Subject: Head radiosurgery machine for our treatment centres

Hello,

We treat brain tumours and need a cobalt-60 radiosurgery machine for the head with its own cone-beam CT. Patients should be treated either in one session or in a mask over several days. We would take 30 machines a year.

Our licence covers 192 sealed capsules per machine, each 10 mm in diameter, 27 mm long and 1.1 TBq. Beams must be 4, 8 or 16 mm wide at one common focus, changed without anyone entering the room. Any target in an oval cylinder 160 mm wide, 180 mm high and 220 mm long must be treatable, within 0.5 mm of plan. Patients weigh up to 210 kg and should get on at 750 mm or lower. A CT scan should take less than 35 s. The machine must notice if the head moves during treatment.

If power fails, the beams must shut off by themselves within a second, and staff must be able to get the patient out by hand. Anything that moves must stop when it touches a person. Closed, with the beams off, we allow 0.02 mGy/h one metre from the covers. IEC 60601-1 and IEC 60601-2-11 apply. The room has shielding of its own.

In every position the machine must stay within 5.2 m length, 2.6 m width and 2.2 m height. The floor is planned for 20 t, and no single piece above 3.2 t can come down the corridor. The floor is concrete with M20 anchors. A cabinet outside the room supplies 48 V and 24 V DC through a floor duct at the rear, 2.2 kW at most. Sources must be exchangeable on site.

Works cost should stay below 1.6 million euros, without the sources.

Kind regards,
Head of Medical Physics

---

**What governs the design**

The sources must sit behind heavy steel, yet the head must reach their focus within 0.5 mm. The couch lifts about 855 kg of its own mass and a 210 kg patient: 1,065 × 9.81 = 10.4 kN. The 3.2 t corridor limit and the cost aim shape everything heavy.

**Making three beam sizes from one set of sources**

1. *Move the sources, not the collimator.* Exchangeable helmets would need three tungsten bodies and a handling machine. Instead, one fixed tungsten cone, 120 mm thick, carries 3 × 192 = 576 channels with bores of 1.5, 3 and 6 mm. Eight aluminium sectors slide 24 sources each along it: 18 mm of travel gives the 8 mm beam, 42 the 4 mm and 58 the 16 mm. At 30 the beams are blocked.

2. *Springs close the beams.* Two springs per sector pull it home with 240 N at the end of the way, against 80 N of drag. At full stroke the motor must beat 425 + 80 = 505 N. A 0.4 N m motor on a 4 mm ball screw gives 2π × 0.9 × 0.4 / 0.004 = 565 N. Sectors run on graphite bushes and ground pins, without grease near the sources.

**Fourteen tonnes through a corridor**

3. *A stack of plates.* A one-piece casting fails the corridor limit. Separate iron castings need patterns for only 30 machines a year, and iron at 7.2 g/cm³ would need 395 × 7.85 / 7.2 = 431 mm where steel needs 395. I choose six flame-cut S235 plates on M20 tie rods. The heaviest is 1.82 m² × 0.2 m × 7,850 = 2.85 t. Each joint has one round pin and one relieved pin, which takes up pitch error.

4. *Tungsten only near the focus.* More tungsten would save mass, but its price would work against the cost aim. It is kept to the collimator and the mouth ring, about 2.5 t.

5. *Sliding doors.* Hinged doors of about 700 kg would sweep through the couch's way. Two sliding doors move 460 mm each and stay inside the housing. Each is two 90 mm plates, lapped at the seam. A clutch slips at 2π × 0.9 × 0.4 / 0.01 = 226 N, enough to accelerate a door at about 0.3 m/s² before friction. A 130 mm steel ring in front catches most of the beams that leave through the open doors.

**Bringing the head to the focus**

6. *Hang the couch on the shield's base.* A scissor lift would stand on its own patch of floor, free to settle against the shield. I weld a 40 mm column to the shield's base plate and cantilever the couch from it. With the load about 1.2 m out, eight size 30 carriages in two rows 184 mm apart each see 10.4 × 1.2 / 0.184 / 4 = 17 kN, against 38.7.

7. *Three axes, slow near the focus.* All use 25 mm ball screws.
   - Lift: 230 mm at 8 mm/s, 15 kN rated against 10.4 needed, with a safety nut and brake.
   - Cross: 160 mm at 16 mm/s. It works only against friction; its 30:1 gear is there for slow motion.
   - Long: 1,050 mm at 125 mm/s, 1.7 kN, also only against friction and acceleration.

8. *Fixed head, adjustable body.* The mask adapter's steel ears clamp into the couch's dock. The mattress hinges at the foot and is raised under the body. The patient needs 2,060 × 1,260 / 449 = 5.8 kN at the actuator, and the support and mattress about 1 kN more. The actuator gives 10 kN.

**CT that gets out of the way**

9. *A swinging C-arm.* A fixed ring as deep as this arm, 425 mm, would stretch the machine from 4.63 to about 5.06 m and lengthen the couch's reach. The arm instead parks upright in front of the housing, beside the couch, and swings 78° to the beam axis. The tube is 790 mm from the scan axis, and the fan over the panel is 19°, so the scan needs 180 + 19 = 199°; the axis has 200°.

10. *Joints.* About 95 kg at roughly 1 m asks about 0.93 kN m of the swing axis; 11 N m × 153 × 0.8 gives 1,350 N m. At the scan axis the tube alone asks 14 × 9.81 × 0.79 = 108 N m of 402. The reducers' own output bearings carry both axes, and power-off brakes hold them. Steel pins of 20 mm stop both axes 1° past either end. At the motors' peak torque, with the arm's weight on top, they take (2,700 + 930) / 0.15 = 24,200 N at the swing axis and (880 + 108) / 0.112 = 8,800 N at the scan axis.

11. *Watching the head.* A stereo infrared camera on a bent tube folds round the foot of the mattress for loading and swings up to see markers on the adapter.

**Touch, stops and cables**

12. Switching edges and strips line the doors, couch and CT arm; a sprung aluminium cap inside the collimator trips when touched. The stop chain cuts 48 V and the 24 V motor rail. A second 24 V rail stays live, so the sensors see the sources arrive home. Couch cables roll in loops, and arm cables pass through the hollow joints. There are no hoses.

**How it is made at 30 a year**

- Shield, doors, base: flame-cut steel plate, milled where it mates, painted.
- Couch plates: steel, mostly 20 mm; two ribs of 25 × 90 mm steel bar stiffen the deck.
- Sectors, dock arms, swing frame: milled aluminium. The C-arm's frame is cut from aluminium plate.
- Side rails: extruded aluminium, one constant section.
- Deep covers: thermoformed flame-retardant ABS, 3 to 5 mm, with draft. Injection moulds of this size would not pay back.
- Collision cap: spun aluminium.
- Guide pins and drive rods: ground stainless steel.
- Cover blocks and mask adapter: sintered nylon.
- Bought: tungsten segments, bearings, guides, screws, motors, reducers, X-ray tube, panel, camera, safety devices.

**Assembly and service**

1. Level and anchor the base; stack the shield on peeled shims.
2. Insert the collimator with its sectors from the front; close the rear; fit rods, springs and drives.
3. Hang the doors; lower the beam stop; fit the front cover, then the CT arm.
4. Build the couch upward from its lift to the long slide; fit the remaining covers, then the couch top.
5. Test interlocks; load the sources with the near side cover off; calibrate.

For a source change, a stepped plug is drawn from the shield. The collimator turns on its bearing and brings each source under the opening.

**Check against the brief**

- 30 a year: processes chosen for it.
- 192 capsules; 4, 8 and 16 mm beams changed remotely: met in layout; beam widths to be tested.
- Reach 160 × 180 × 220 mm: not shown. The strokes, 160 mm across and 140 + 90 = 230 mm up, just reach its sides and top with nothing to spare, so both need a margin for setting errors before release. At its far lower corner the head holder should clear the collision cap by only about 2 mm; tolerances to be worked out, then tested.
- 0.5 mm: to be tested. Deck bending alone may move the head about 0.3 mm between scan and treatment. The other errors must be summed before release; if they exceed the 0.2 mm left, the controls must correct the bending.
- 210 kg: met by the drives and lift guides (lift 10.4 of 15 kN, mattress 6.8 of 10 kN, carriages 17 of 38.7 kN); the strength of the whole couch is to be tested under load.
- Getting on: met, 675 of 750 mm.
- Scan: met, 200 / 7 = 29 s of 35.
- Head movement noticed: not shown. The markers sit on the clamped adapter, so the camera can miss a head moving in the mask; a marker on the nose is needed and isn't in the model yet.
- Beams off within 1 s: to be tested; about half a second expected.
- Patient out by hand: provided for; the pull it takes is to be tested. A lever frees the long brake, the couch is drawn out by its foot end, and cranks then shut the doors. From under the braked C-arm the patient must be slid by hand; this is to be tried too.
- Stop on touch: **missed** at the couch's outer faces, elsewhere to be tested. With encoder and brake alone, a fault in either could let the CT arm run on into the patient, so fixed pins stop its swing and scan axes 1° past both ends of their ranges. The couch's foot end and side rails have strips only underneath; the model still lacks the ones their outer faces need.
- 0.02 mGy/h: **missed** at the rear by the sum below, elsewhere to be tested. Through 395 mm of steel e^(−0.042 × 395) = 6 × 10⁻⁸ of the direct rays remain, through the 350 mm at the rear 4 × 10⁻⁷, and scatter adds to that. At the door seam a ray meets only 90 mm of steel. A metre behind the rear cover the bare 211 TBq would give about 13,000 mGy/h, and scatter raises what passes the steel about 25 times: 13,000 × 4 × 10⁻⁷ × 25 = 0.13 mGy/h. Before release the rear needs a further round plate, 1.4 m across and 80 mm thick, with the sector drives moved back as far; as 70 mm of steel cuts the dose to a tenth, 0.13 / 10^(80/70) = 0.009 mGy/h would remain. The door seam needs tungsten bars opposite its gaps to make up for the missing steel, let into the door plates, which slide with only 5 mm of room; plate and bars add about 1 t. Still to be worked out are the places of the tie rods, lock rod, electronics and cables behind the thicker shield, and the width and depth of the bars, as slanting rays can cross both gaps of the seam. The model still lacks this plate and these bars, and its sector drives are not yet moved back.
- Standards: to be tested. Some of the 8 mm beams miss the steel ring and reach the floor through less than 100 mm of steel, so the room's shielding remains necessary: does yours cover the floor there?
- Envelope: met, 4.63 × 2.29 × 1.96 m at the extremes, if the controls keep the scan axis still until the arm has swung in: turning it while parked would lift the C-arm to about 1.67 + 0.92 = 2.59 m.
- Heaviest piece: met, 2.85 of 3.2 t.
- 20 t: **missed**, about 22.5 t. This is the price of steel instead of tungsten; the floor must be rechecked. With the added shielding it is about 23.5 t: can your floor carry that, or be strengthened for it, before a machine is set up?
- M20 anchors and rear duct: met, by six 22 mm holes and a connector panel at the base's rear.
- 2.2 kW: to be tested. Couch, sectors, mattress and logic together are rated 750 + 320 + 192 + 144 = 1.4 kW. Doors and swing motor would add 500 + 400 W, 2.3 kW in all, so the controls must stagger them; scan motor and X-ray tube are still to be counted.
- Sources exchangeable on site: prepared by the plug and the turning collimator; the shielded loader this needs has yet to be designed.
- 1.6 million euros: not costed. Plate shield, little tungsten and thermoformed covers serve it.

design.py (build123d, millimetres) builds the pieces and their assembly, and ends with product, the parts list, where each made piece names the folder of its shop programs. Its other words: bodies: what moves as one, the first standing still; joins: how the copies of a body hold; joints: a tree, each at 0 in the pose drawn; stops: copies that meet at the end of a range; loops: pins that close a linkage; couples: gears, screws, belts and cables; springs: their two ends; cables: drawn only; order: each copy with the way it comes from, and how far; show: about six seconds of the product at work; carries: the load of its use; yearly: how many are made in a year; spec: the ratings, loads, sizes and flows of such a product; drives: what moves each axis; tools: tool points with their payload; tolerances: datums, sizes and fits that matter, by piece. Part 1 of 8:

FILE: design.py
"""Cobalt-60 radiosurgery machine with a cone-beam CT arm. x runs along the couch into the unit; x = 0 is the rim of the arch."""

import functools
from collections import defaultdict
from math import asin, atan2, cos, degrees, hypot, radians, sin, sqrt, tan
from types import SimpleNamespace as Sizes

from build123d import *


# ---- Housing
AXIS_Z = 940  # height of the beam focus and of the housing's axis
HOUSING_HALF, HOUSING_UP, HOUSING_DOWN = 1030, 970, 1280  # half axes of its section
HOUSING_FOOT = 44  # the covers end this far above the floor
SHOULDER_R, FRONT_SEAM, FRONT_DRAFT = 140, 240, 1.5
WAIST_X, WAIST_R, TAPER = 620, 2000, 15  # where the drum begins to narrow
REAR_SEAM, REAR_R, REAR_END = 1400, 390, 2030
TOP_SEAM, SEAM = 580, 3
COVER_WALL, SHELL_WALL, BOND = 5, 4, 0.1  # walls and the glue line
ARCH_R, ARCH_NECK, ARCH_NECK_Z, ARCH_DEPTH, ARCH_DRAFT = 436, 414, 590, 160, 3
SILL_LOW, SILL_HIGH, SILL_FLAT, SILL_SLOPE, SILL_R, SILL_HALF = 505, 590, 205, 55, 30, 399
SILL_SLOT_X, SILL_SLOT, SILL_PLATE_AT, SILL_PLATE = 24, (14, 120), (125, 335), (40, 28, 2)
BRIDGE_FRONT, BRIDGE_TIP, BRIDGE_HALF, BRIDGE_TOP, BRIDGE_FALL, BRIDGE_BACK, BRIDGE_R, SEAL_T = -195, -75, 785, 518, 5, -14, 18, 10
BLOCK_W, BLOCK_H, BLOCK_SCREW, BLOCK_R, REAR_REACH, COVER_WASHER_T = 40, 70, 52, 880, 33, 2  # blocks bonded into the covers

# ---- Base
BASE_T, BASE_FRONT, BASE_REAR, BASE_HALF, BASE_FORK = 40, -340, 1700, 590, 266  # the lift runs down between the prongs of a fork
COLUMN_X, COLUMN_T, COLUMN_TOP, CABLE_WAY_AT, CABLE_WAY_D = -90, 40, 535, (305, 110), 80
GUSSET_Y, GUSSET_END, GUSSET_TOP, PLATE = 160, 150, 436, 20
JACKS, ANCHORS, ANCHOR_D = [(-290, 335), (300, 530), (1480, 500)], [(-190, 335), (190, 240), (1600, 440)], 22  # the base is levelled on set screws, grouted, and held by the building's M20 anchors

SHIELD_X = [395, 495, 680, 865, 1045, 1195, 1395]  # faces of the six plates
SHIELD_BORES, SHIELD_R, BACK_SHIELD_R, SHIELD_DOWEL_R = [533, 425, 392, 360], 820, 700, 640
# Each ring round the sources is welded from a rim and a core, whose joints are staggered, so that no ray finds one open. The cores are tacked in the trial stack
CORE_X, CORE_R, CORE_GAP, CORE_LAND = [495, 690, 875, 1040], [560, 570, 580], 1.5, 60  # a core stands in its weld gap on four lands that are ground to fit
SHIELD_DOWEL_ANGLE, DOWEL_LAND, LAND_PLAY, PIN_ZONE = 30, 3, 0.1, 0.3  # each joint has one round and one relieved pin, which takes up the pitch error of holes within this zone
PIN_HEAD_D, PIN_UNDERCUT = 19.99, (0.3, 2.5)  # the relieved pin's head is ground g6, and runs out in an undercut to DIN 509 of this depth and width
SHIM_SIZE = (90, 160, 3)  # only the two end plates stand on the base, on shims that are peeled to fit; the others hang between them
PEDESTAL_HALF, TUNNEL_W, TUNNEL_H, TIE_R, TIE_DEPTH, FOOT_Y, FOOT = 480, 200, 70, 620, 70, 400, 80
MOUTH_BORES, MOUTH_R, MOUTH_T, MOUTH_SCREW_R, MOUTH_SINK = (352, 286), 530, 90, 478, 20  # a tungsten ring stands between the sources and the patient's body; it flares for the head holder
MOUTH_LIP = (329, 22)  # its lip reaches into the collimator's front ring, and takes the first row's rays toward the chest
DOOR_FRAME_SIZE, DOOR_FRAME_T, DOOR_FRAME_BORE = (1400, 1050), 40, 450  # it closes the slot behind the doors to 5
DOOR_FRAME_CROWN, DOOR_FRAME_SHOULDER = 360, 170  # above the yoke's highest place its opening is narrower
# The beams of the two rear rows leave through the open doors, and end in a steel ring behind the front cover
STOP_T, STOP_R, STOP_BORE, STOP_SOLE, STOP_GAP = 130, 810, 443, 215, 3
STOP_POST_AT, STOP_POST_D, STOP_DOWEL_Y = (120, 770), 40, 90
# To change the sources, the plug is drawn by two M16 eye bolts and a shielded loader set on the channel. With the lock rod and the
# sectors' rods out, the collimator turns on its bearing and brings each source under the loader's key. The shop fits dummies.
LOADING_ANGLE, LOADING_HALVES, LOADING_STEP, LOADING_SEAT, PLUG_HEAD, PLUG_GAP = 157.5, (52, 72), 600, 800, (130, 40), 2
CHANNEL_BAR_T, CHANNEL_BAR_SCREW_R, PLUG_EYE_PITCH, PLUG_TIE_PITCH = 20, (552, 580), 300, 430  # at each end the plug steps over a bar on the neighbouring plate
LOCK_D, LOCK_R, LOCK_ANGLE, KEEPER_SIZE, KEEPER_PITCH = 20, 315, 112.5, (90, 30, 6), 28

# ---- Collimator and sectors
FOCUS_X, SLOPE, SOURCE_R = 580, 10, 376  # the sources slide on a cone of this half angle and radius
COLLIMATOR_X, COLLIMATOR_L, COLLIMATOR_R, COLLIMATOR_WALL = 520, 450, 366, 120
SEGMENT_GAP = 0.2  # the collimator body is built of one tungsten segment for each sector
FACEPLATE_R, FACEPLATE_T, SEGMENT_SCREW_R, SEGMENT_DOWEL_R, LEAD_D = 345, 25, 255, (185, 268), 8  # all pin seats in the faceplate are reamed in one jig
SECTORS, SOURCE_ROWS, ROW_PITCH, SOURCE_D, SOURCE_L = 8, [6, 4, 5, 4, 5], 74, 10, 27
SECTOR_STROKE, SECTOR_HOME = 60, 42  # at home the first row stands this far behind the focal plane
BEAMS = {8: 18, 4: 42, 16: 58}  # a beam's diameter at the focus, and the sector's travel to it; at 30 the sources are blocked
APERTURES = {4: 1.5, 8: 3, 16: 6}  # a channel's bore through the whole wall, which the source projects 2.65 times as large
CHANNEL_SPAN = (220, 520)  # every channel crosses the wall between these distances from the focus
HOLDER_THREAD, HOLDER_ENDS, SOURCE_WINDOW = 12, (6, 18), 6  # a source's holder is screwed down on a cone round its window
SECTOR_FRONT, SECTOR_REAR, SECTOR_IN, SECTOR_OUT, SECTOR_ARC, SECTOR_HALVES, SECTOR_LAND = 17, 388, 18, 22, 393, (135, 112), 30
SHAFT_D, SHAFT_L, ROD_D, SHAFT_PITCH, BUSH_L, RUNNING = 12, 305, 16, 84, 30, 0.05  # shafts and rods only push; they pass the shield with 1 of room all round
GUIDE_PIN_L, GUIDE_PIN_PLAY, GUIDE_PIN_FIT, REAR_PIN_PITCH = 125, 0.07, 0.03, 148  # a sector runs on three pins, which all stand on the collimator
FOOT_S, FOOT_HALF, FOOT_H, SPRING_L, SPRING_D, SPRING_WIRE, BED_T, BED_HALF, CROSSHEAD_Y = 868, 68, 56, 150, 24, 2.5, 10, 74, (-17, 18)
RING_BORE, RING_OD, RING_T, RING_PCD = 330, 560, 50, (384, 510)  # crossed roller bearing
INNER_SHIELD_T, INNER_SHIELD_R, INNER_SCREW_R = 20, (332, 420), 349
CAP_T, CAP_DEPTH, CAP_R, CAP_FLANGE = 2, 380, 238, 278  # the cap stands 8 clear of the collimator all round
CAP_FLARE, CAP_FLARE_L, CAP_FLARE_R = 30, 105, 8  # its rim lines the mouth shield, and clears the docked head holder over the whole reach
CRASH = Sizes(base=160, base_t=10, body=130, height=70, pivot=50, ball=44, stem=24, flange=110, gap=0.8, length=82, pcd=145, flange_pcd=80, tilt=0.8)  # collision sensor
CARD_L, CARD_W, CARD_T, CARD_HOLES, CARD_SPACER = 100, 60, 1.6, (90, 50), 8
CARD_PLUGS = {"J1": (0, -22), "J2": (-42, 0), "J3": (43, -10), "J4": (43, 10)}  # supply and bus, motor, linear encoder, home sensor

# ---- Doors
DOOR_X, DOOR_T, DOOR_HALF, DOOR_R, DOOR_LAP, DOOR_STROKE, FACING_T = 168, 90, 490, 200, 20, 460, 3
STRIP_FROM, STRIP_W = 12, 9  # the stainless strips stand 11 behind the noses of the grey switching edges, which widens the seam
DOOR_SHIM_T, DOOR_BAR = 2, (55, 15)  # a shim gives the lap its running clearance; the lap's own switching edge shuts into the rebate that a flat bar leaves
DOOR_RAIL_V, DOOR_RAIL_L, DOOR_BLOCK_U, DOOR_SCREW_V, DOOR_SCREW_U, DOOR_PAD = 560, 1500, (75, 225), 690, 20, 35
DOOR_TAB, DOOR_SWITCH_V, DOOR_SWITCH_SIZE, EDGE_SIZE = (36, 104), 622, (26, 22, 42), (12, 30)  # two switches see each door's tab, shut and open; a switching edge leads each slab
CRANK_FLATS, CRANK_L, CRANK_HOLE = 13, 24, 40  # without power, a socket crank winds each door through a plugged hole

# ---- Profile rail and carriage, size 30
RAIL_W, RAIL_H, RAIL_WAIST, RAIL_PITCH, RAIL_SINK = 28, 26, 20.5, 80, 12
GUIDE_H, GUIDE_W, GUIDE_L, GUIDE_STEEL, GUIDE_GAP, GUIDE_HOLES = 45, 60, 97.4, 70, 6, 40

# ---- Ball screw drives: 25 x 10 for the level slides and the doors, 25 x 5 for the lift, 10 x 4 for the sectors
LARGE = Sizes(keyed=False, d=25, lead=10, nut_d=40, nut_l=85, flange_d=62, flange_t=12, flat=48, pcd=51, angles=(0, 45, 135, 180, 225, 315), nut_bolt=6,
              journal=20, journal_l=53, end_d=17, end_l=25, seat=38, race=28, tail=16, height=40, width=76, length=130, wall=12, foot=110, foot_t=10, bolt=8,
              lock_d=32, lock_l=11, coupling_d=40, coupling_l=50, shaft_d=12, shaft_l=40, motor_flange=72, motor_holes=58, motor_bolt=5, pilot=40,
              motor_d=63, gear_l=60, motor_l=125, encoder_l=25, buffer=8, support_l=20, support_w=54, support_foot=90, housing_l=60, housing_half=40, grub=5)
LIFT = Sizes(**{**vars(LARGE), "keyed": True, "lead": 5, "nut_l": 51, "flange_t": 10, "housing_l": 45})
SMALL = Sizes(keyed=False, d=10, lead=4, nut_d=26, nut_l=34, flange_d=46, flange_t=10, flat=28, pcd=36, angles=(30, 150, 210, 330), nut_bolt=4,
              journal=8, journal_l=30, end_d=6, end_l=12, seat=20, race=12, tail=9, height=28, width=54, length=76, wall=8, foot=76, foot_t=6, bolt=5,
              lock_d=16, lock_l=7, coupling_d=20, coupling_l=28, shaft_d=6, shaft_l=26, motor_flange=54, motor_holes=43, motor_bolt=3, pilot=22,
              motor_d=50, gear_l=0, motor_l=108, encoder_l=20, buffer=8, support_l=12, support_w=28, support_foot=52, housing_l=20, housing_half=60, grub=3)
SPRING_FREE, SPRING_COILS = 228, 26  # a sector's two springs give 240 N at home and 425 N at full stroke, against 80 N of drag
# A sector comes home with 0.35 J. Its buffer takes that in about 2 mm, and stands 4 higher than the heads of the nut's screws
KEYS, KEY_L = {12: (4, 2.5), 14: (5, 3), 17: (5, 3)}, 16  # DIN 6885: on a shaft of this diameter, the key's width and its depth in the shaft
SAFETY_NUT_L, HEAD_W, HEAD_H, SCALE_W, SCALE_T, SHAFT_FLAT, SENSOR_SIZE = 14, 12, 20, 8, 2, 0.5, (10, 26, 14)

# ---- Couch stages
LIFT_STROKE, LIFT_RAIL_L, LIFT_RAIL_Y, LIFT_RAIL_Z, LIFT_BLOCK_Z, SPACER, LIFT_SCREW_Z = 230, 515, (115, 225), 269.5, (62, 246), 40, 202  # a rail on each side of each web
BACK_PLATE_T, BACK_PLATE_HALF, BACK_PLATE_Z, MOTOR_WAY, WEB_Y, WEB_Z, LEAD_HOLE, WEB_LEAD_X = 40, 260, (24, 295), 50, 170, (82, 290), (62, 154), -320
TABLE_X, TABLE_HALF, TABLE_Z, APRON_T, APRON_Z, APRON_EDGE_H = (-1750, -302), 371, 365, 2, (300, 539), 30  # at the top of the lift the aprons still reach into the covers
APRON_END, HEAD_APRON_TOP = -355, 450  # at the head end they fall to the deck's level, so that the imaging arm passes over them
CROSS_STROKE, CROSS_RAIL_L, CROSS_RAIL_X, CROSS_BLOCK_Y, CROSS_SCREW_AT = 160, 580, (-1690, -520), 150, (-1100, -15)
DECK_X, DECK_HALF, DECK_RIB, DECK_RIB_Y = (-2340, -335), 285, (1880, 25, 90), 270
LONG_RANGE, LONG_RAIL_L, LONG_RAIL_Y, LONG_BLOCK_X, LONG_SCREW_AT, RISER_H = (-150, 900), 2000, 220, (-2130, -1370), (-1995, 110), 50
LID_T, LID_TOP, LID_HALF, LID_ENDS, LID_POST_D = 5, 539, 185, (-1580, -815), 16  # a lid covers the long drive and its cables; the nut's housing reaches round its edge
LID_POST_AT = [(-2310, -150), (-2310, -10), (-2080, -150), (-2080, 30), (-1800, -100), (-1800, 30), (-1600, -100), (-1520, 30), (-1200, 30), (-880, 30)]
NUT_ARM_Z, LOOP_HOLE, ENCODER_HOLE = (-8, 40), (-1400, -165), (-1720, 195)  # the arm's heights over the screw; holes in the couch plate for the cables
LOOP_SPARE = 40  # the cables' loop rolls half as far as the couch, and keeps this much of its upper run with the couch right in
LOOP_BEND_X = LOOP_HOLE[0] + LONG_RANGE[1] / 2 + LOOP_SPARE
OUT_SWITCH_X, BARREL_SWITCH = -2180, (12, 45)  # a switch in each deck rib sees the couch plate until the couch has gone 120 in
WORKING_LIFT, SCAN_PLACE, TREATMENT_PLACE = 140, -148, 820  # lift and long travel with the head's middle on the axis, in the scanner and at the focus
# The focus reaches a cylinder of 160 x 180 x 220 (long travel 630 to 850), where the couch moves at 10 mm/s at most. A touch on the collision cap stops it.
DECK_Z = TABLE_Z + PLATE + GUIDE_H
COUCH_Z = DECK_Z + PLATE + GUIDE_H + RISER_H
COUCH_TOP = COUCH_Z + PLATE

# ---- Couch covers
SKIRT_HALF, SKIRT_TOP, SKIRT_X, SKIRT_R, SKIRT_RIM = 410, 540, (-2345, -4), 11, 377
SWOOSH = [(-2345, 456), (-2020, 452), (-1520, 430), (-1020, 382), (-820, 342), (-680, 292), (-545, 205), (-470, 44)]  # the skirt's lower edge
FRAME_Y, FRAME_T = 382, 8
FRAME_ZONE = 0.5  # position of the holes along the frame that the skirts and the hull are screwed to
HULL_TOP, HULL_HALF, HULL_DRAFT, HULL_R, HULL_END = 478, 397, 1.5, 70, -355
HULL_KEEL = [(-2378, 372), (-820, 44)]  # its underside falls from the foot to the floor
BAND_Z, BAND_X = 480, (-2382, -2420)
BAND_EAR_GAP = 5  # at either end of the cross travel the deck rises past the band's ear with this room
BAND_EAR_Y = DECK_HALF + CROSS_STROKE / 2 + BAND_EAR_GAP
BAND_NOTCH, FOOT_APRON_HALF, FOOT_APRON_X = (325, 30), 315, (-2395, -2417)  # the apron under the foot end stays in the band's notch when the couch rises
HULL_RECESS_X, HULL_RECESS_HALF, HULL_RECESS_EDGE = -2352, 125, 8
SAFETY_STRIP_W, SAFETY_STRIP_T, STRIP_LEAD_AT = 40, 3, (-2200, 312)  # switching strips lie under the edges that come down on the covers
SIDE_MAT_Y, SIDE_MAT_END = 291, -750  # those at the sides stay over the skirt's rim through the whole cross travel
DECK_COVER_T, DECK_COVER_GAP = 5, 5  # a switching strip lies under the edge that the head apron rises past

# ---- Couch top
SIDE_RAIL_X, SIDE_RAIL_Y, SIDE_RAIL_Z, SIDE_RAIL_R, SIDE_WEB, SIDE_FOOT = (-2350, -966), 368, 618, 17, (371, 381), (336, 15)
RAIL_HOLES = [(-2300, 572, 8.5), (-2024, 572, 8.5), (-1914, 568, 18), (-1833, 568, 15)]  # accessory holes: x, z, diameter
RAIL_BAND_X, RAIL_BAND_W, RAIL_BAND_T, RAIL_BAND_WRAP, RAIL_CAP_L = -1720, 24, 1.5, 230, 10
RAIL_FLUTES, RAIL_FLUTE, RAIL_END_T = (547.5, 550.5), (1, 1.5), 3
FOOT_END_X, FOOT_END_T, FOOT_END_FLAT = (-2385, -2422), 30, 325
YOKE_Y, YOKE_T, YOKE_X, YOKE_TOP, YOKE_BAND, YOKE_HEEL, DOCK_T = 295, 30, (-950, -715, -612, -504), 830, 630, -696, 28
DOCK_X, DOCK_Y, DOCK_LEDGE, KEYPAD_X, KEYPAD_T, KEYPAD_LEAD = -370, 150, 12, -556, 12, 35
LATCH_L, LATCH_H, LATCH_T, LATCH_SLANT, LATCH_R = 50, 44, 30, 25, 0.5
LATCH_SLOT, LATCH_THROAT, CLAMP_AT, CLAMP_L = (-14, 3), 18, 9, 25  # each ear slides in against a pin; a cone-tipped screw draws it into its place and clamps it on the lower jaw
DOCK_SWITCH, DOCK_STOP_AT = (10, 30, 0.8), (-29.2, 149)  # thread, length and stroke of a plunger that holds a loose ear up, and switches only under a clamped one
CARRIER_Y, CARRIER_T, CARRIER_TOP, GUARD_T, GUARD_X, GUARD_BOTTOM = 300, 20, 688, 8, (-1762, -616), 634
GUARD_HEEL, CARRIER_END, YOKE_GROOVE = -712, -689, (18, 3, 1)  # the carrier runs on to the yoke; a groove sets off the yoke's inner rim: distance, width, depth
HOLDER_Y, GUARD_PIN_X, GUARD_PIN_L, GUARD_SOCKET = (294, 326), (-1725, -1170, -792), 80, 50  # each guard lifts out by its handle, from two sockets in its holder and one in the yoke
SHOULDER_SCREW_X = (-900, -825, -750)  # these screws hold the guard's shoulder end
GUARD_TOP = [(-1741, 763), (-1451, 818), (-1199, 847), (-1013, 861), (-846, 868), (-616, 867)]
HANDLE_X, HANDLE_Z, HANDLE_BAR, HANDLE_T, GUARD_STRIP, NOTCH_X = (-1199, -1013), 778, 20, 6, (-1748, -960, 662, 682), (-1303, -1269, -1258)
STRIP_T, YOKE_EDGE, FOOT_END_R, RAIL_CAP_EDGE, MATTRESS_R = 5, 2, 10, 4, 10
CLEVIS_L, CLEVIS_DROP, CLEVIS_SLOTS = 48, 12, (16, 36)
MATTRESS_X, MATTRESS_BULGE, MATTRESS_HALF, MATTRESS_Z, MATTRESS_T, TICKING = (-2257, -575), 35, 285, 615, 58, 2
PIPING_D = 4
SUPPORT_T, HINGE_X, HINGE_Y, HINGE_Z, PIN_D, EYE_W, CLEVIS_W = 15, -2190, 150, 580, 12, 20, 44
SUPPORT_RIB, SUPPORT_RIB_AT, PATIENT_X = (1500, 50, 25), (-1390, 225), -930  # with the head in the dock, the patient's weight acts here
ACTUATOR_Y, ACTUATOR_LOW, ACTUATOR_HIGH, ACTUATOR_STROKE = -60, (-1390, 472), (-1170, HINGE_Z), 19  # a lever of 450 about the hinge: 6.8 kN for the rated patient
ADAPTER_X, HORN_Y, HORN_T, HORN_H, EAR_AT, EAR_SIZE, TRAY_L, TRAY_T = -1548, 105, 20, 285, (10, 175), (50, 30, 16), 200, 10
BOW_X, BOW_H, BOW_PAD, HORN_BOLTS = (-18, 16), 40, (16, 90), [(-9, 18), (7, 18), (0, 72)]
NEEDLE_D, NEEDLE_L = 18, 12

# ---- Camera arm
PIVOT_X, PIVOT_Z, TUBE_Y, TUBE_D, TUBE_WALL, TUBE_R, TUBE_FOOT, TUBE_END = -1833, 660, 364, 32, 2, 110, -2400, -20
CAMERA_RAISE, CAMERA_SWIVEL, KNUCKLE_L, KNUCKLE_R, KNUCKLE_W, SOCKET_L = 115, 200, 95, 22, 40, 45
CAMERA_BLOCK, CAMERA_BLOCK_HOLES = (88, 45, 548, 692), (66, 555, 586)
PIVOT_L, LINING_T, RECESS_D, THRUST_T, DISC_H, DISCS = 40, 2, 29, 2.5, 1.7, 5  # disc springs press the knuckle on its lining with 2500 N, which holds 14 N m
RECESS_DEPTH = KNUCKLE_W + LINING_T + THRUST_T + DISCS * DISC_H - PIVOT_L
SWIVEL_PIN_D, SWIVEL_PIN_R, SWIVEL_GROOVE = 3, 19.5, 4.5  # a pin in a groove keeps the camera from winding up its cable
COLLAR_D, COLLAR_W, COLLAR_EDGE, CLAMP_W, CAMERA_AT, CAMERA_SIZE = 50, 16, 2, 40, (-2345, 590), (68, 273, 64)

# ---- Imaging arm
SWING_Y, SWING_Z, SWING, SCAN = 970, 660, 78, 200  # the pivot and the two ranges
SWING_L = hypot(SWING_Y, AXIS_Z - SWING_Z)
SWING_LEAN = degrees(atan2(AXIS_Z - SWING_Z, SWING_Y)) + SWING - 90
SCAN_Y, SCAN_Z = SWING_Y + SWING_L * sin(radians(SWING_LEAN)), SWING_Z + SWING_L * cos(radians(SWING_LEAN))
MOUNT_X, MOUNT_T, MOUNT_R, MOUNT_FOOT = -58, 50, 150, (560, 780)
SHOE_T, SHOE_Y, SHOE_FRONT = 40, (425, 795), -165  # the mount is bolted on after the front cover
SHOE_BOLTS, SHOE_DOWELS = [(-35, 450), (-35, 515), (-140, 450), (-100, 590)], [(-95, 485), (-130, 530)]
MOUNT_RECESS_AT, MOUNT_RECESS, MOUNT_FACING_FROM = (765, 670), (150, 60), (870, 525)
SWING_BACK, SWING_THIN, SWING_THICK, SWING_HUB_R, SWING_TOP_R, SWING_CONE, SWING_EDGE = -62, -120, -286, 158, 195, (385, 860), 16
SWING_FRAME_X, SWING_FRAME_T, SWING_FRAME_R = -110, 30, (142, 160)
CYCLO = Sizes(flange=270, flange_t=16, body=220, front=-165, output=190, bore=50, pcd=240, output_pcd=150, motor_at=68, motor=80, motor_l=105)
PINION = Sizes(d=30, bore=14, start=1, floor=24, end=29, key_at=13)  # the input pinion slides on the motor's key, and a screw draws its floor on the shaft's end
WAVE = Sizes(flange=195, flange_t=16, pcd=180, body=160, depth=44, output_z=32, output=134, output_pcd=100, length=85, bore=52, shaft=62, input=70, input_pcd=61)  # size 45
SCAN_SEAT, SCAN_HOUSING_D, SCAN_SPIGOT, SCAN_REAR = -159, 200, 140, -54
STATOR = Sizes(d=115, bore=88, rotor=72, stack=25, x=-90)  # frameless motor 115 x 25
BRAKE_T, BRAKE_PCD, ENCODER_T, CAP_D, CAP_END, ROTOR_BORE = 18, 128, 6, 190, -4, 46
ROTOR_PILOT, ROTOR_COLLAR, BRAKE_PILOT, ENCODER_PILOT, HUB_PIN = 8, 78, 2, 100, (4, 12)  # each part of the scan joint is centred on the one before it
GUIDE_TUBE_D, GUIDE_TUBE_WALL, GUIDE_FLANGE_T = 40, 2.5, 3  # a tube that stands still keeps the cables off the motor's shaft
ARM_HALF, ARM_BACK, ARM_KINK, ARM_FOOT, ARM_SLANT, ARM_EDGE, ARM_DRAFT = 210, -125, -313, -898, 19, 40, 1.5
ARM_FRONT = [(-216, 200, 0), (-216, -270, 300), (-400, -500, 500), (-550, -820, 70), (-100, -987, 0)]  # x, height over the scan axis, radius
ARM_LAND = ARM_HALF - 1.5  # the flanks run parallel along their rim
HOOD_X, HOOD_Z, HOOD_EDGE = -482, (163, 268), 32
SPINE_T, SPINE_HALF, CHEEK_T, SHELF_Z, SHELF_T, PANEL_SIZE = 15, 125, 15, 223, 10, (256, 320, 57)
WINDOW_T, SCAN_OPENING, SCAN_CAP_WALL, ARM_POST_D, WINDOW_POST_D = SHELF_Z - PANEL_SIZE[2] - HOOD_Z[0], SCAN_HOUSING_D + 6, 3, 16, 10
FILTER_R, FILTER_WAIST = 36, 4  # the bow-tie filter's hollow
XRAY_AT, XRAY_D, FILTER_SIZE = (-410, -790), 124, (50, 90, 20)  # the focal spot is 790 from the scan axis
SWING_STRIP, SWING_STRIP_X, ARM_STRIP_ENDS, HOOD_LIP, ARM_LEAD_D = (150, 1000), -83, (158, 540), 25, 6  # switching strips line the swing arm's flanks, the C-arm's rear edges and the hood's rim
PARK_R, PARK_MAGNET = 120, (10, 3)  # a switch in the mount sees a magnet on the parked arm
ARM_PIN, OVERRUN, SWING_PIN_R, SCAN_PIN_R = (20, 70), 1, 150, 112  # pins stop swing and scan this many degrees past either end, so the joints' ranges end before them
SCAN_BLOCK = (50, 27, 40)  # the scan axis's pin meets such a block on each cheek of the C-arm

# ---- Electrics
BOARD_HALF, BOARD_Z, BOARD_T, DRIVE_SIZE, DRIVE_PITCH, DRIVE_Z = 250, (160, 600), 8, (36, 150, 105), 62, 490
NODE_AT, NODE_SIZE, CARD_RING = (-1600, 160), (130, 60, 24), 300
JUNCTION_SIZE, COUCH_JUNCTION_X, DOOR_JUNCTION_AT, ARM_BOX_SIZE, ARM_BOX_AT = (170, 60, 24), -1960, (215, -450), (190, 60, 44), (190, 480)
ARM_SOCKETS, DRIVE_SOCKETS, RELAY_SIZE, RELAY_ROWS = 6, {"supply": -54, "torque off": -18, "encoder": 18, "motor": 54}, (48, 150, 90), [-60, -36, -12, 12, 36, 60]
POSTS, POST_D, PANEL_X, PANEL_HALF, PANEL_H, PANEL_T, PANEL_FOOT, INLET_HOLE = [(340, 900), (330, 640)], 20, 1660, 130, 110, 3, 55, 32.5
GROMMET_D, EARTH_AT, LUG_T = 40, (1560, -130), 1.7

# ---- Screws: pitch, clearance hole, socket head diameter, key
METRIC = {3: (0.5, 3.4, 5.5, 2.5), 4: (0.7, 4.5, 7, 3), 5: (0.8, 5.5, 8.5, 4), 6: (1, 6.6, 10, 5), 8: (1.25, 9, 13, 6), 10: (1.5, 11, 16, 8),
          12: (1.75, 13.5, 18, 10), 16: (2, 17.5, 24, 14), 20: (2.5, 22, 30, 17)}
CAP, FLAT, BUTTON, STUD, GRUB = "ISO4762", "ISO10642", "ISO7380", "ROD", "ISO4026"
SLOT_TRAVEL = 1  # a bought part on two dowels has a hole for one, and for the other a slot with this room at each end
SCREW_NAMES = {CAP: "Cap screw", FLAT: "Countersunk screw", BUTTON: "Button screw", STUD: "Stud", GRUB: "Set screw"}  # all are set with thread locker

X, Y, Z = Vector(1, 0, 0), Vector(0, 1, 0), Vector(0, 0, 1)
LOW = (Align.CENTER, Align.CENTER, Align.MIN)
SIDES = (-1, 1)  # the near side, then the far one
PLACES, BODIES, HOLES, SCREW_SIZES = defaultdict(list), defaultdict(list), defaultdict(dict), {}


def frame(at, z=Z, x=None):
    return Location(Plane(origin=at, z_dir=z, x_dir=x))


def across(x, y=0, z=0):
    """The place of a plate that stands across the couch: its own x, y, z are the product's y, z, x."""
    return frame((x, y, z), X, Y)


def upright(y, thickness):
    """The place of a plate that stands along the couch with its middle at y: its own x, y are the product's x, z."""
    return frame((0, y + thickness / 2, 0), -Y, X)


def way(place, direction=Z):
    return (place * Pos(Vector(direction))).position - place.position


def grid(dx, dy, z=0):
    return [(i * dx / 2, j * dy / 2, z) for i in SIDES for j in SIDES]


def circle(pcd, count, z=0, start=0):
    return [(pcd / 2 * cos(radians(start + 360 * k / count)), pcd / 2 * sin(radians(start + 360 * k / count)), z) for k in range(count)]


def seats(places, points, out=Z):
    """Seats at these points of each place; out is the way in which the head looks."""
    return [place * frame(p, out) for place in places for p in points]


def listed(vector):
    return [round(v, 5) + 0.0 for v in vector]


def way_in(source, travel, then=()):
    return {"path": [listed(move) for move in (source * travel, *then)]} if then else {"from": listed(source), "travel": travel}


class Copies:
    """Copies of one piece: where they stand, and the body (one, or one for each equal share) that they move with."""

    def __init__(self, piece, places, body="frame"):
        self.piece, self.places = piece, [places] if isinstance(places, Location) else list(places)
        self.names = [f"{piece}-{len(PLACES[piece]) + k + 1}" for k in range(len(self.places))]
        self.at, self.name = self.places[0], self.names[0]
        PLACES[piece] += self.places
        bodies = [body] if isinstance(body, str) else body
        for k, name in enumerate(self.names):
            BODIES[bodies[k * len(bodies) // len(self.names)]].append(name)

    def share(self, k, of, run=1):
        """The k-th of so many equal shares of these copies, or a run of such shares."""
        part, count = object.__new__(type(self)), len(self.names) // of
        part.__dict__.update(self.__dict__, places=self.places[k * count:][:run * count], names=self.names[k * count:][:run * count])
        part.at, part.name = part.places[0], part.names[0]
        return part

    def put(self, source, travel, own=False, then=()):
        """Steps of the order. With own, source is a direction of each copy's own axes; then lists further moves on the way out."""
        steps = defaultdict(list)
        for name, place in zip(self.names, self.places):
            steps[tuple(round(v, 6) + 0.0 for v in (way(place, source) if own else source))].append(name)
        return [{"put": names, **way_in(Vector(direction), travel, then)} for direction, names in steps.items()]


class Screws(Copies):
    """A set of screws. grip is what they clamp before their thread begins to hold."""

    def __init__(self, kind, d, length, grip, places, body="frame"):
        super().__init__(f"{SCREW_NAMES[kind]} M{d}x{length}", places, body)
        self.kind, self.d, self.length, self.grip = kind, d, length, grip
        SCREW_SIZES[self.piece] = (kind, d, length)

    def drive(self, *then):
        return self.put(Z, self.length + 2, True, then)


# ---- Features
def block(x0, x1, y0, y1, z0, z1, mode=Mode.ADD):
    with Locations(((x0 + x1) / 2, (y0 + y1) / 2, (z0 + z1) / 2)):
        return Box(abs(x1 - x0), abs(y1 - y0), abs(z1 - z0), mode=mode)


def disc(d, z0, z1, x=0, y=0, mode=Mode.ADD):
    with Locations((x, y, (z0 + z1) / 2)):
        return Cylinder(d / 2, abs(z1 - z0), mode=mode)


def outline(points):
    """A face through corners (x, y) or (x, y, radius)."""
    face = Face(Wire.make_polygon([p[:2] for p in points]))
    for x, y, radius in (p for p in points if len(p) > 2 and p[2]):
        face = face.fillet_2d(radius, [face.vertices().sort_by_distance((x, y, 0))[0]])
    return face if face.normal_at().Z > 0 else -face


def both_sides(points, axis=1):
    """A half outline and its mirror image; axis is the coordinate that changes its sign."""
    return [*points, *(tuple(-v if i == axis else v for i, v in enumerate(p)) for p in reversed(points))]


def turned(profile):
    """A solid of revolution about z, from corners (radius, z)."""
    return Solid.revolve(Plane.XZ * outline(profile), 360, Axis.Z)


@functools.cache
def drill_shape(steps, sink):
    """A hole along -z of steps (diameter, depth), which ends in the drill's point."""
    first = steps[0][0]
    profile = [(0, 0), (sink / 2, 0), (first / 2, (first - sink) / 2)] if sink else [(0, 0.4 * first), (first / 2, 0.4 * first)]
    for (d, depth), following in zip(steps, [*steps[1:], None]):
        profile += [(d / 2, -depth), (following[0] / 2, -depth) if following else (0, -depth - 0.3 * d)]
    return turned(profile)


def drilled(copy, holes):
    """Cuts holes (place, diameter, depth, what else is done to them) in the piece that is being built, and notes them for the shop."""
    tools = []
    for place, d, depth, more in holes:
        steps = ((more["tap"], more["tap_depth"]), (d, depth)) if "tap" in more else ((more.get("ream", d), depth),)
        tools.append(drill_shape(steps, more.get("countersink", 0)).moved(place))
        hole = {"at": [round(v, 4) for v in place.position], "along": [round(-v, 6) + 0.0 for v in way(place)], "d": d, "depth": depth, **more}
        HOLES[copy.piece][str(hole)] = hole
    add(tools, mode=Mode.SUBTRACT)


def meeting(box, copy, screws, start, end):
    """For each screw that meets the piece's box between two depths: its seat in the piece's axes, and the depths at which it enters and leaves the box."""
    for seat in (copy.at.inverse() * place for place in screws.places):
        enter, leave = -1e6, 1e6
        for p, v, low, high in zip(seat.position, -way(seat), box.min, box.max):
            a, b = sorted(((low - p) / v, (high - p) / v)) if abs(v) > 1e-6 else (-1e6, 1e6) if low < p < high else (1e6, -1e6)
            enter, leave = max(enter, a), min(leave, b)
        if min(leave, end) - max(enter, start) > 0.5:
            yield seat, enter, leave


def screw_holes(builder, copy, clear=(), tapped=(), depth=None):
    """Clearance holes and tapped holes for sets of screws. A thread that would end near the far face goes right through; depth limits a clearance hole."""
    box, holes = builder.part.bounding_box(), []
    for screws in clear:
        for seat, enter, leave in meeting(box, copy, screws, 0, screws.grip):
            top = round(max(enter, 0), 3)
            sink = {"countersink": round(2.24 * screws.d, 2)} if screws.kind == FLAT and top < 0.01 else {}
            holes.append((seat * Pos(0, 0, -top), METRIC[screws.d][1], round(min(leave, depth or screws.grip) - top + 0.5, 1), sink))
    for screws in tapped:
        pitch = METRIC[screws.d][0]
        for seat, enter, leave in meeting(box, copy, screws, screws.grip, screws.length):
            top = round(max(enter, screws.grip), 3)
            thread = screws.length - top + 2 * pitch
            if leave - top < thread + 2 * pitch + 0.3 * screws.d + 1.5:
                thread = leave - top + 2.5 * pitch
            holes.append((seat * Pos(0, 0, -top), round(screws.d - pitch + 0.001, 1), round(thread + 2 * pitch, 1), {"tap": screws.d, "tap_depth": round(thread, 1)}))
    drilled(copy, holes)


def stud_holes(builder, copy, studs, depth, far=False):
    """Tapped holes for the upper or the far ends of studs that stand in this piece."""
    pitch, box = METRIC[studs.d][0], builder.part.bounding_box()
    ends = [seat * (Pos(0, 0, depth - studs.length) if far else Pos(0, 0, -depth) * Rot(180, 0, 0)) for seat, _, _ in meeting(box, copy, studs, *((studs.length - depth, studs.length) if far else (0, depth)))]
    drilled(copy, [(end, round(studs.d - pitch + 0.001, 1), depth + 4 * pitch, {"tap": studs.d, "tap_depth": depth + 2 * pitch}) for end in ends])


def dowel_holes(copy, pins, d, length, far=False, tight=False, depth=None, play=0.02):
    """Reamed holes for the near or the far halves of dowels, which are tight in one piece and a push fit in the other."""
    ends = [copy.at.inverse() * pin * Pos(0, 0, length / 2) * Rot(180 * far, 0, 0) for pin in pins.places]
    drilled(copy, [(end, d - 0.2, depth or length / 2 + 3, {"ream": d - 0.02 if tight else d + play}) for end in ends])


def dowel_slot(copy, pair, d, length, far=False):
    """A slot for the second of two dowels. It points at the first one, and takes up the error in their pitch."""
    partner, pin = (copy.at.inverse() * place * Pos(0, 0, length / 2) for place in pair)
    with BuildSketch(Plane(pin.position, x_dir=partner.position - pin.position, z_dir=way(pin, Z if far else -Z))) as slot:
        SlotOverall(d + 2 * SLOT_TRAVEL, d + 0.02)
    extrude(slot.sketch, length / 2 + 3, mode=Mode.SUBTRACT)


def threads(piece):
    """The tapped holes of a bought piece."""
    return [{"male": False, "d": h["tap"], "pitch": METRIC[h["tap"]][0], "from": h["at"], "to": [round(a + v * h["tap_depth"], 3) for a, v in zip(h["at"], h["along"])]}
            for h in HOLES[piece].values() if "tap" in h]


def slab(x0, x1, y0, y1, z0, z1):
    return Solid.make_box(abs(x1 - x0), abs(y1 - y0), abs(z1 - z0), Plane((min(x0, x1), min(y0, y1), min(z0, z1))))


def formed(skin, wall, *trim):
    """The sheet that lies between a skin and the same skin one wall further in, trimmed to a box."""
    add(skin(0) & slab(*trim))
    add(skin(wall), mode=Mode.SUBTRACT)


# ======== Layout: where every copy stands
HERE = Location()
BODIES["frame"] = []


def rail_holes(length):
    count = int((length - 18) // RAIL_PITCH) + 1
    return [((k - (count - 1) / 2) * RAIL_PITCH, 0, RAIL_H - RAIL_SINK) for k in range(count)]


def guides(name, length, rails, blocks, fixed, moving, grip, kind=CAP, packing=0):
    """Profile rails with their carriages and the screws of both."""
    rail, carriage = Copies(f"{name} rail", rails, fixed), Copies(f"{name} carriage", blocks, moving)
    return Sizes(rail=rail, carriage=carriage, rail_screws=Screws(CAP, 8, 30 + packing, RAIL_H - RAIL_SINK + packing, seats(rails, rail_holes(length)), fixed),
                 carriage_screws=Screws(kind, 8, grip + 10, grip, seats(blocks, grid(GUIDE_HOLES, GUIDE_HOLES, GUIDE_H + grip)), moving))


def grub_seat(s, d):
    """How far from the axis a set screw bears: on the shaft's key, or on its flat."""
    return d / 2 + (KEYS[d][0] - KEYS[d][1] if s.keyed else -SHAFT_FLAT)

def screw_drive(name, s, places, stroke, travelled, fixed, moving, spinning, motor, packing=0, safety=0, coupling="Coupling", encoder=True, crank=0):
    """Motor, coupling, bearing bracket, ball screw, end support and buffers. z runs along the screw from its shoulder, y rises from the face that it stands on."""
    kind = "Sector " if s is SMALL else ""
    named = lambda text: (kind + text).capitalize()
    thread, nut_z = 2 * s.buffer + safety + s.nut_l + stroke, s.buffer + safety + travelled
    nuts, motors = [p * Pos(0, 0, nut_z) for p in places], [p * Pos(0, 0, -s.length) for p in places]
    housings, ends = [p * Pos(0, 0, s.flange_t) for p in nuts], [p * Pos(0, 0, thread) for p in places]
    foot_y, bolt_l = s.foot_t - s.height, packing + (16 if s is SMALL else 25)
    drive = Sizes(
        s=s, name=name, places=places, stroke=stroke, thread=thread, safety=safety, housings=housings, nut_z=nut_z, travelled=travelled, crank=crank,
        screw=Copies(f"{name} ball screw", places, spinning), nut=Copies(f"{name} ball nut", nuts, moving),
        bracket=Copies(named("bearing bracket"), places, fixed), race=Copies(named("bracket inner ring"), [p * Pos(0, 0, -s.seat) for p in places], spinning),
        lock=Copies(named("lock nut"), [p * Pos(0, 0, -s.seat - s.lock_l) for p in places], spinning),
        coupling=Copies(named(coupling), [p * Pos(0, 0, -s.journal_l - s.end_l / 4 - s.coupling_l) for p in places], spinning),
        motor=Copies(motor, motors, fixed), shaft=Copies(motor + " shaft", motors, spinning), support=Copies(named("end support"), ends, fixed),
        buffers=Copies(named("buffer"), [q for p, e in zip(places, ends) for q in (p, e * Rot(0, 180, 0))], fixed),
        housing=Copies("Crosshead" if s is SMALL else f"{name} nut housing", housings, moving),
        bracket_screws=Screws(CAP, s.bolt, bolt_l, s.foot_t + packing, seats(places, [(i * (s.foot + s.width) / 4, foot_y, z) for i in SIDES for z in (-s.wall, s.wall - s.length)], Y), fixed),
        support_screws=Screws(CAP, s.bolt, bolt_l, s.foot_t + packing, seats(ends, [(i * (s.support_foot + s.support_w) / 4, foot_y, s.support_l / 2) for i in SIDES], Y), fixed),
        motor_screws=Screws(CAP, s.motor_bolt, 12 if s is SMALL else 16, s.wall / 2, seats(motors, grid(s.motor_holes, s.motor_holes, -s.wall / 2), -Z), fixed),
        nut_screws=Screws(CAP, s.nut_bolt, 16 if s is SMALL else 25, s.flange_t, seats(nuts, [(s.pcd / 2 * cos(radians(a)), s.pcd / 2 * sin(radians(a)), 0) for a in s.angles], -Z), moving))
    grub_l = 8 if s.keyed else 2 * s.grub
    grubs = [(0, grub_seat(s, d) + grub_l, part * s.coupling_l) for d, part in ((s.shaft_d, 0.2), (s.end_d, 0.8))]
    drive.set_screws = Screws(GRUB, s.grub, grub_l, 0, seats(drive.coupling.places, grubs, Y), spinning)
    if s.keyed:
        drive.key = Copies("Parallel key", [p * Pos(0, 0, -s.journal_l - s.end_l + KEY_L / 2 + 2) for p in places], spinning)
    if encoder:
        heads = [p * Pos(s.housing_half, SCALE_T + 1 - s.height, s.housing_l - 20) for p in housings]
        drive.head = Copies("Encoder head", heads, moving)
        drive.scale = Copies(f"{name} scale", [p * Pos(s.housing_half + HEAD_W / 2 + 1, -s.height, nut_z - travelled + s.flange_t + s.housing_l - 20) for p in places], fixed)
        drive.head_screws = Screws(CAP, 3, 20, HEAD_W, seats(heads, [(HEAD_W, HEAD_H - 4, z) for z in (5, 15)], X), moving)
    return drive


# ---- Base
BASE = Copies("Base plate", HERE)
JACK_SCREWS = Screws(GRUB, 20, BASE_T, 0, [Pos(x, i * y, BASE_T) for i in SIDES for x, y in JACKS])
COLUMN = Copies("Lift column", across(COLUMN_X))
GUSSETS = Copies("Column gusset", [upright(i * GUSSET_Y, PLATE) for i in SIDES])
CABLE_BUSHES = Copies("Cable bush", [COLUMN.at * Pos(i * CABLE_WAY_AT[0], CABLE_WAY_AT[1]) for i in SIDES])
MOUNT = Copies("Arm mount", across(MOUNT_X))
MOUNT_SHOE = Copies("Mount foot", Pos(0, 0, BASE_T))
MOUNT_SCREWS = Screws(CAP, 16, 70, SHOE_T, seats(MOUNT_SHOE.places, [(x, y, SHOE_T) for x, y in SHOE_BOLTS]))
MOUNT_DOWELS = Copies("Dowel 12x40", [Pos(x, y, BASE_T - 20) for x, y in SHOE_DOWELS])
MOUNT_FACING = Copies("Mount facing", across(MOUNT_X - APRON_T))

# ---- Shield
SHIELD_NAMES = ["Front shield", "First shield ring", "Second shield ring", "Third shield ring", "Rear shield", "Back shield"]
SHIELD = [Copies(name, across(x, 0, AXIS_Z)) for name, x in zip(SHIELD_NAMES, SHIELD_X)]
SHIELD_BACK = across(SHIELD_X[-1], 0, AXIS_Z)
CORES = [Copies(name.replace("ring", "core"), across(x, 0, AXIS_Z)) for name, x in zip(SHIELD_NAMES[1:4], CORE_X)]
TIE_L = SHIELD_X[-1] - SHIELD_X[1] + TIE_DEPTH + 30
TIE_RODS = Screws(STUD, 20, TIE_L, TIE_L - TIE_DEPTH, seats([SHIELD_BACK], circle(2 * TIE_R, 6, 30)))
TIE_WASHERS = Copies("Washer M20", seats([SHIELD_BACK], circle(2 * TIE_R, 6)))
TIE_NUTS = Copies("Nut M20", seats([SHIELD_BACK], circle(2 * TIE_R, 6, 3)))
FEET = Copies("Shield foot", [Pos(x, i * FOOT_Y, BASE_T) * Rot(0, 0, turn) for x, turn in ((SHIELD_X[0], 180), (SHIELD_X[-1], 0)) for i in SIDES])
FOOT_DOWN_SCREWS = Screws(CAP, 20, 110, FOOT, seats(FEET.places, [(FOOT / 2, 25, FOOT)]))
FOOT_SIDE_SCREWS = Screws(CAP, 20, 110, FOOT, seats(FEET.places, [(FOOT, -25, FOOT / 2)], X))
SHIMS = Copies("Shield shim", [Pos(sum(faces) / 2, i * FOOT_Y, BASE_T) for faces in (SHIELD_X[:2], SHIELD_X[-2:]) for i in SIDES])
SHIELD_DOWELS, RELIEVED_PINS = (Copies(name, [plate.at * Rot(0, 0, SHIELD_DOWEL_ANGLE + turn) * Pos(SHIELD_DOWEL_R, 0, -30) for plate in SHIELD[1:]]) for name, turn in (("Shield dowel", 0), ("Relieved pin", 180)))
CHANNEL, CHANNEL_L = SHIELD[1].at * Rot(0, 0, LOADING_ANGLE - 90), SHIELD_X[4] - SHIELD_X[1]  # y points out along the loading channel
PLUG_NOSE, PLUG_BODY = (Copies(name, CHANNEL * frame((PLUG_GAP - half, 0, 0), X, Y)) for name, half in zip(("Loading plug nose", "Loading plug body"), LOADING_HALVES))
PLUG_LID = Copies("Loading plug head", CHANNEL * frame((0, LOADING_SEAT, CHANNEL_L / 2), Y, Z))
PLUG_TIES = Screws(CAP, 16, 280, PLUG_HEAD[1] + LOADING_SEAT - LOADING_STEP - PLUG_GAP, seats(PLUG_LID.places, [(i * PLUG_TIE_PITCH / 2, 0, PLUG_HEAD[1]) for i in SIDES]))  # they make the plug one unit
CHANNEL_BARS = Copies("Channel bar", [CHANNEL, CHANNEL * Pos(0, 0, CHANNEL_L) * Rot(0, 180, 0)])
CHANNEL_BAR_SCREWS = Screws(FLAT, 8, 35, CHANNEL_BAR_T, seats(CHANNEL_BARS.places, [(0, r, CHANNEL_BAR_T) for r in CHANNEL_BAR_SCREW_R]))
PLUG_SCREWS = Screws(CAP, 16, 70, PLUG_HEAD[1], seats(PLUG_LID.places, [(k * (SHIELD_X[2] - SHIELD_X[1]), i * (PLUG_HEAD[0] - 25), PLUG_HEAD[1]) for k in (-1, 0, 1) for i in SIDES]))
eighths = lambda x: [across(x, 0, AXIS_Z) * Rot(0, 0, 360 * k / SECTORS) for k in range(SECTORS)]
two_a_segment = lambda pcd, z=0: circle(pcd, 2 * SECTORS, z, 90 - 90 / SECTORS)
MOUTH = Copies("Mouth shield", eighths(SHIELD_X[1] - MOUTH_T))
MOUTH_SCREWS = Screws(CAP, 16, 100, MOUTH_T - MOUTH_SINK, seats([MOUTH.at], two_a_segment(2 * MOUTH_SCREW_R, MOUTH_SINK), -Z))
DOOR_FRAME = Copies("Door frame", across(SHIELD_X[0] - DOOR_FRAME_T, 0, AXIS_Z))
DOOR_FRAME_SCREWS = Screws(FLAT, 12, 70, DOOR_FRAME_T, seats(DOOR_FRAME.places, grid(1280, 320) + grid(900, 920), -Z))
BEAM_STOP = Copies("Beam stop", across(ARCH_DEPTH - STOP_T, 0, AXIS_Z))
STOP_DOWELS = Copies("Dowel 12x40", [Pos(ARCH_DEPTH - STOP_T / 2, i * STOP_DOWEL_Y, BASE_T - 20) for i in SIDES])
STOP_POSTS = Copies("Beam stop post", seats([SHIELD[0].at], [(i * STOP_POST_AT[0], STOP_POST_AT[1], 0) for i in SIDES], -Z))
STOP_POST_L = SHIELD_X[0] - ARCH_DEPTH
STOP_STUDS = Screws(STUD, 16, 50, 25, seats(STOP_POSTS.places, [(0, 0, 25)]))
STOP_SCREWS = Screws(CAP, 16, 160, STOP_T, seats(STOP_POSTS.places, [(0, 0, STOP_POST_L + STOP_T)]))

# ---- Collimator
COLLIMATOR = Copies("Collimator segment", eighths(COLLIMATOR_X))
FACEPLATE_X = COLLIMATOR_X + COLLIMATOR_L
FACEPLATE = Copies("Collimator faceplate", across(FACEPLATE_X, 0, AXIS_Z))
SEGMENT_SCREWS = Screws(FLAT, 12, 45, FACEPLATE_T, seats(FACEPLATE.places, two_a_segment(2 * SEGMENT_SCREW_R, FACEPLATE_T)))
SEGMENT_DOWELS = Copies("Dowel 12x40", seats(COLLIMATOR.places, [(0, r, COLLIMATOR_L - 20) for r in SEGMENT_DOWEL_R]))
RING = Copies("Collimator bearing", across(FACEPLATE_X + FACEPLATE_T, 0, AXIS_Z))
RING_INNER_SCREWS = Screws(CAP, 12, 80, RING_T - 15 + FACEPLATE_T, seats(RING.places, two_a_segment(RING_PCD[0], RING_T - 15)))
RING_OUTER_SCREWS = Screws(CAP, 12, 170, SHIELD_X[5] - SHIELD_X[4], seats([SHIELD[5].at], circle(RING_PCD[1] + 20, 8, 0, 22.5)))
RING_INNER_DOWELS = Copies("Dowel 12x40", seats(RING.places, circle(RING_PCD[0], 2, -20, 22.5)))
RING_OUTER_DOWELS = Copies("Dowel 12x40", seats(RING.places, circle(RING_PCD[1], 2, RING_T - 20)))
LOCK_L = SHIELD_X[-1] - FACEPLATE_X
LOCK_ROD = Copies("Lock rod", FACEPLATE.at * Rot(0, 0, LOCK_ANGLE) * Pos(LOCK_R, 0, 0))
KEEPER = Copies("Lock rod keeper", LOCK_ROD.at * Pos(0, 0, LOCK_L))
KEEPER_SCREWS = Screws(CAP, 8, 25, KEEPER_SIZE[2], seats(KEEPER.places, [(k * KEEPER_PITCH, 0, KEEPER_SIZE[2]) for k in range(3)]))
INNER_SHIELD = Copies("Inner shield", across(COLLIMATOR_X - INNER_SHIELD_T, 0, AXIS_Z))
INNER_SHIELD_SCREWS = Screws(FLAT, 10, 40, INNER_SHIELD_T, seats(INNER_SHIELD.places, two_a_segment(2 * INNER_SCREW_R), -Z))
INNER_DOWELS = Copies("Dowel 12x40", seats(COLLIMATOR.places, [(0, INNER_SCREW_R, -20)]))
CRASH_SENSOR = Copies("Collision sensor", frame((FACEPLATE_X, 0, AXIS_Z), -X, Y))
CRASH_FLANGE = Copies("Collision sensor flange", CRASH_SENSOR.at, "collision cap")
CRASH_SCREWS = Screws(CAP, 6, 20, CRASH.base_t, seats(CRASH_SENSOR.places, circle(CRASH.pcd, 4, CRASH.base_t, 45)))
COLLISION_CAP = Copies("Collision cap", CRASH_SENSOR.at * Pos(0, 0, CRASH.length), "collision cap")
COLLISION_CAP_SCREWS = Screws(BUTTON, 5, 12, CAP_T, seats(COLLISION_CAP.places, circle(CRASH.flange_pcd, 6, CAP_T)), "collision cap")

# ---- Sectors: z points forward along the cone's slope, y toward the axis, from the line on which the sources travel
FOCUS = Vector(FOCUS_X, 0, AXIS_Z)
SLIDES = [Pos(FOCUS) * Rot(360 * k / SECTORS, 0, 0) * frame((0, 0, SOURCE_R), (-cos(radians(SLOPE)), 0, sin(radians(SLOPE))), Y) for k in range(SECTORS)]
SECTOR_BODIES, SECTOR_SCREW_BODIES = ([f"sector {k + 1}{word}" for k in range(SECTORS)] for word in ("", " screw"))
LOCAL_FOCUS = (SLIDES[0].inverse() * Pos(FOCUS)).position
sector_rise = lambda t: SECTOR_ARC - sqrt(SECTOR_ARC**2 - t**2)  # how far a sector curves toward the axis, so far from its middle


def source_points(travel):
    """Where the 24 sources of a sector stand after this travel from home."""
    spread = lambda row: (SOURCE_R - (SECTOR_HOME + row * ROW_PITCH) * sin(radians(SLOPE)))
    sideways = [(row, spread(row) * sin(radians(360 / SECTORS * ((k + 0.5) / count - 0.5)))) for row, count in enumerate(SOURCE_ROWS) for k in range(count)]
    return [Vector(t, sector_rise(t), travel - SECTOR_HOME - row * ROW_PITCH) for row, t in sideways]


SOURCE_SEATS = [frame(home, aimed - LOCAL_FOCUS) for home, aimed in zip(source_points(0), source_points(BEAMS[4]))]
SHAFT_LINES = [p * Pos(i * SHAFT_PITCH / 2, 0, 0) for p in SLIDES for i in SIDES]
shield_s = lambda k: (SHIELD_X[k] - FOCUS_X) / cos(radians(SLOPE))  # how far along the slope a face of the shield lies
CROSSHEAD_S = FOOT_S + SPRING_L
ROD_L = CROSSHEAD_S - SECTOR_REAR - SHAFT_L
SECTOR = Copies("Sector", SLIDES, SECTOR_BODIES)
SOURCES = Copies("Sealed source", [p * seat for p in SLIDES for seat in SOURCE_SEATS], SECTOR_BODIES)
SHAFTS = Copies("Sector shaft", [p * Pos(0, 0, -SECTOR_REAR - SHAFT_L) for p in SHAFT_LINES], SECTOR_BODIES)
RODS = Copies("Drive rod", [p * Pos(0, 0, -CROSSHEAD_S) for p in SHAFT_LINES], SECTOR_BODIES)
SHAFT_STUDS = Screws(STUD, 6, 24, 12, [p * Pos(0, 0, 12 - SECTOR_REAR) for p in SHAFT_LINES], SECTOR_BODIES)
ROD_STUDS = Screws(STUD, 6, 24, 12, [p * Pos(0, 0, 12 - SECTOR_REAR - SHAFT_L) for p in SHAFT_LINES], SECTOR_BODIES)
ROD_BUSHES = Copies("Rod bush", [p * Pos(0, 0, -FOOT_S) for p in SHAFT_LINES])
NOSE_BUSHES = Copies("Rod bush", [p * Pos(0, 0, -SECTOR_FRONT - BUSH_L) for p in SLIDES], SECTOR_BODIES)
HEEL_BUSHES = Copies("Rod bush", seats(SLIDES, [(i * REAR_PIN_PITCH / 2, sector_rise(REAR_PIN_PITCH / 2), BUSH_L - SECTOR_REAR) for i in SIDES], -Z), SECTOR_BODIES)
GUIDE_PINS = Copies("Guide pin", NOSE_BUSHES.places)
REAR_PINS = Copies("Guide pin", [p * Pos(0, 0, -SECTOR_STROKE - 2) for p in HEEL_BUSHES.places])
DRIVE_FEET = Copies("Sector drive foot", [p * Pos(0, 0, -FOOT_S) for p in SLIDES])
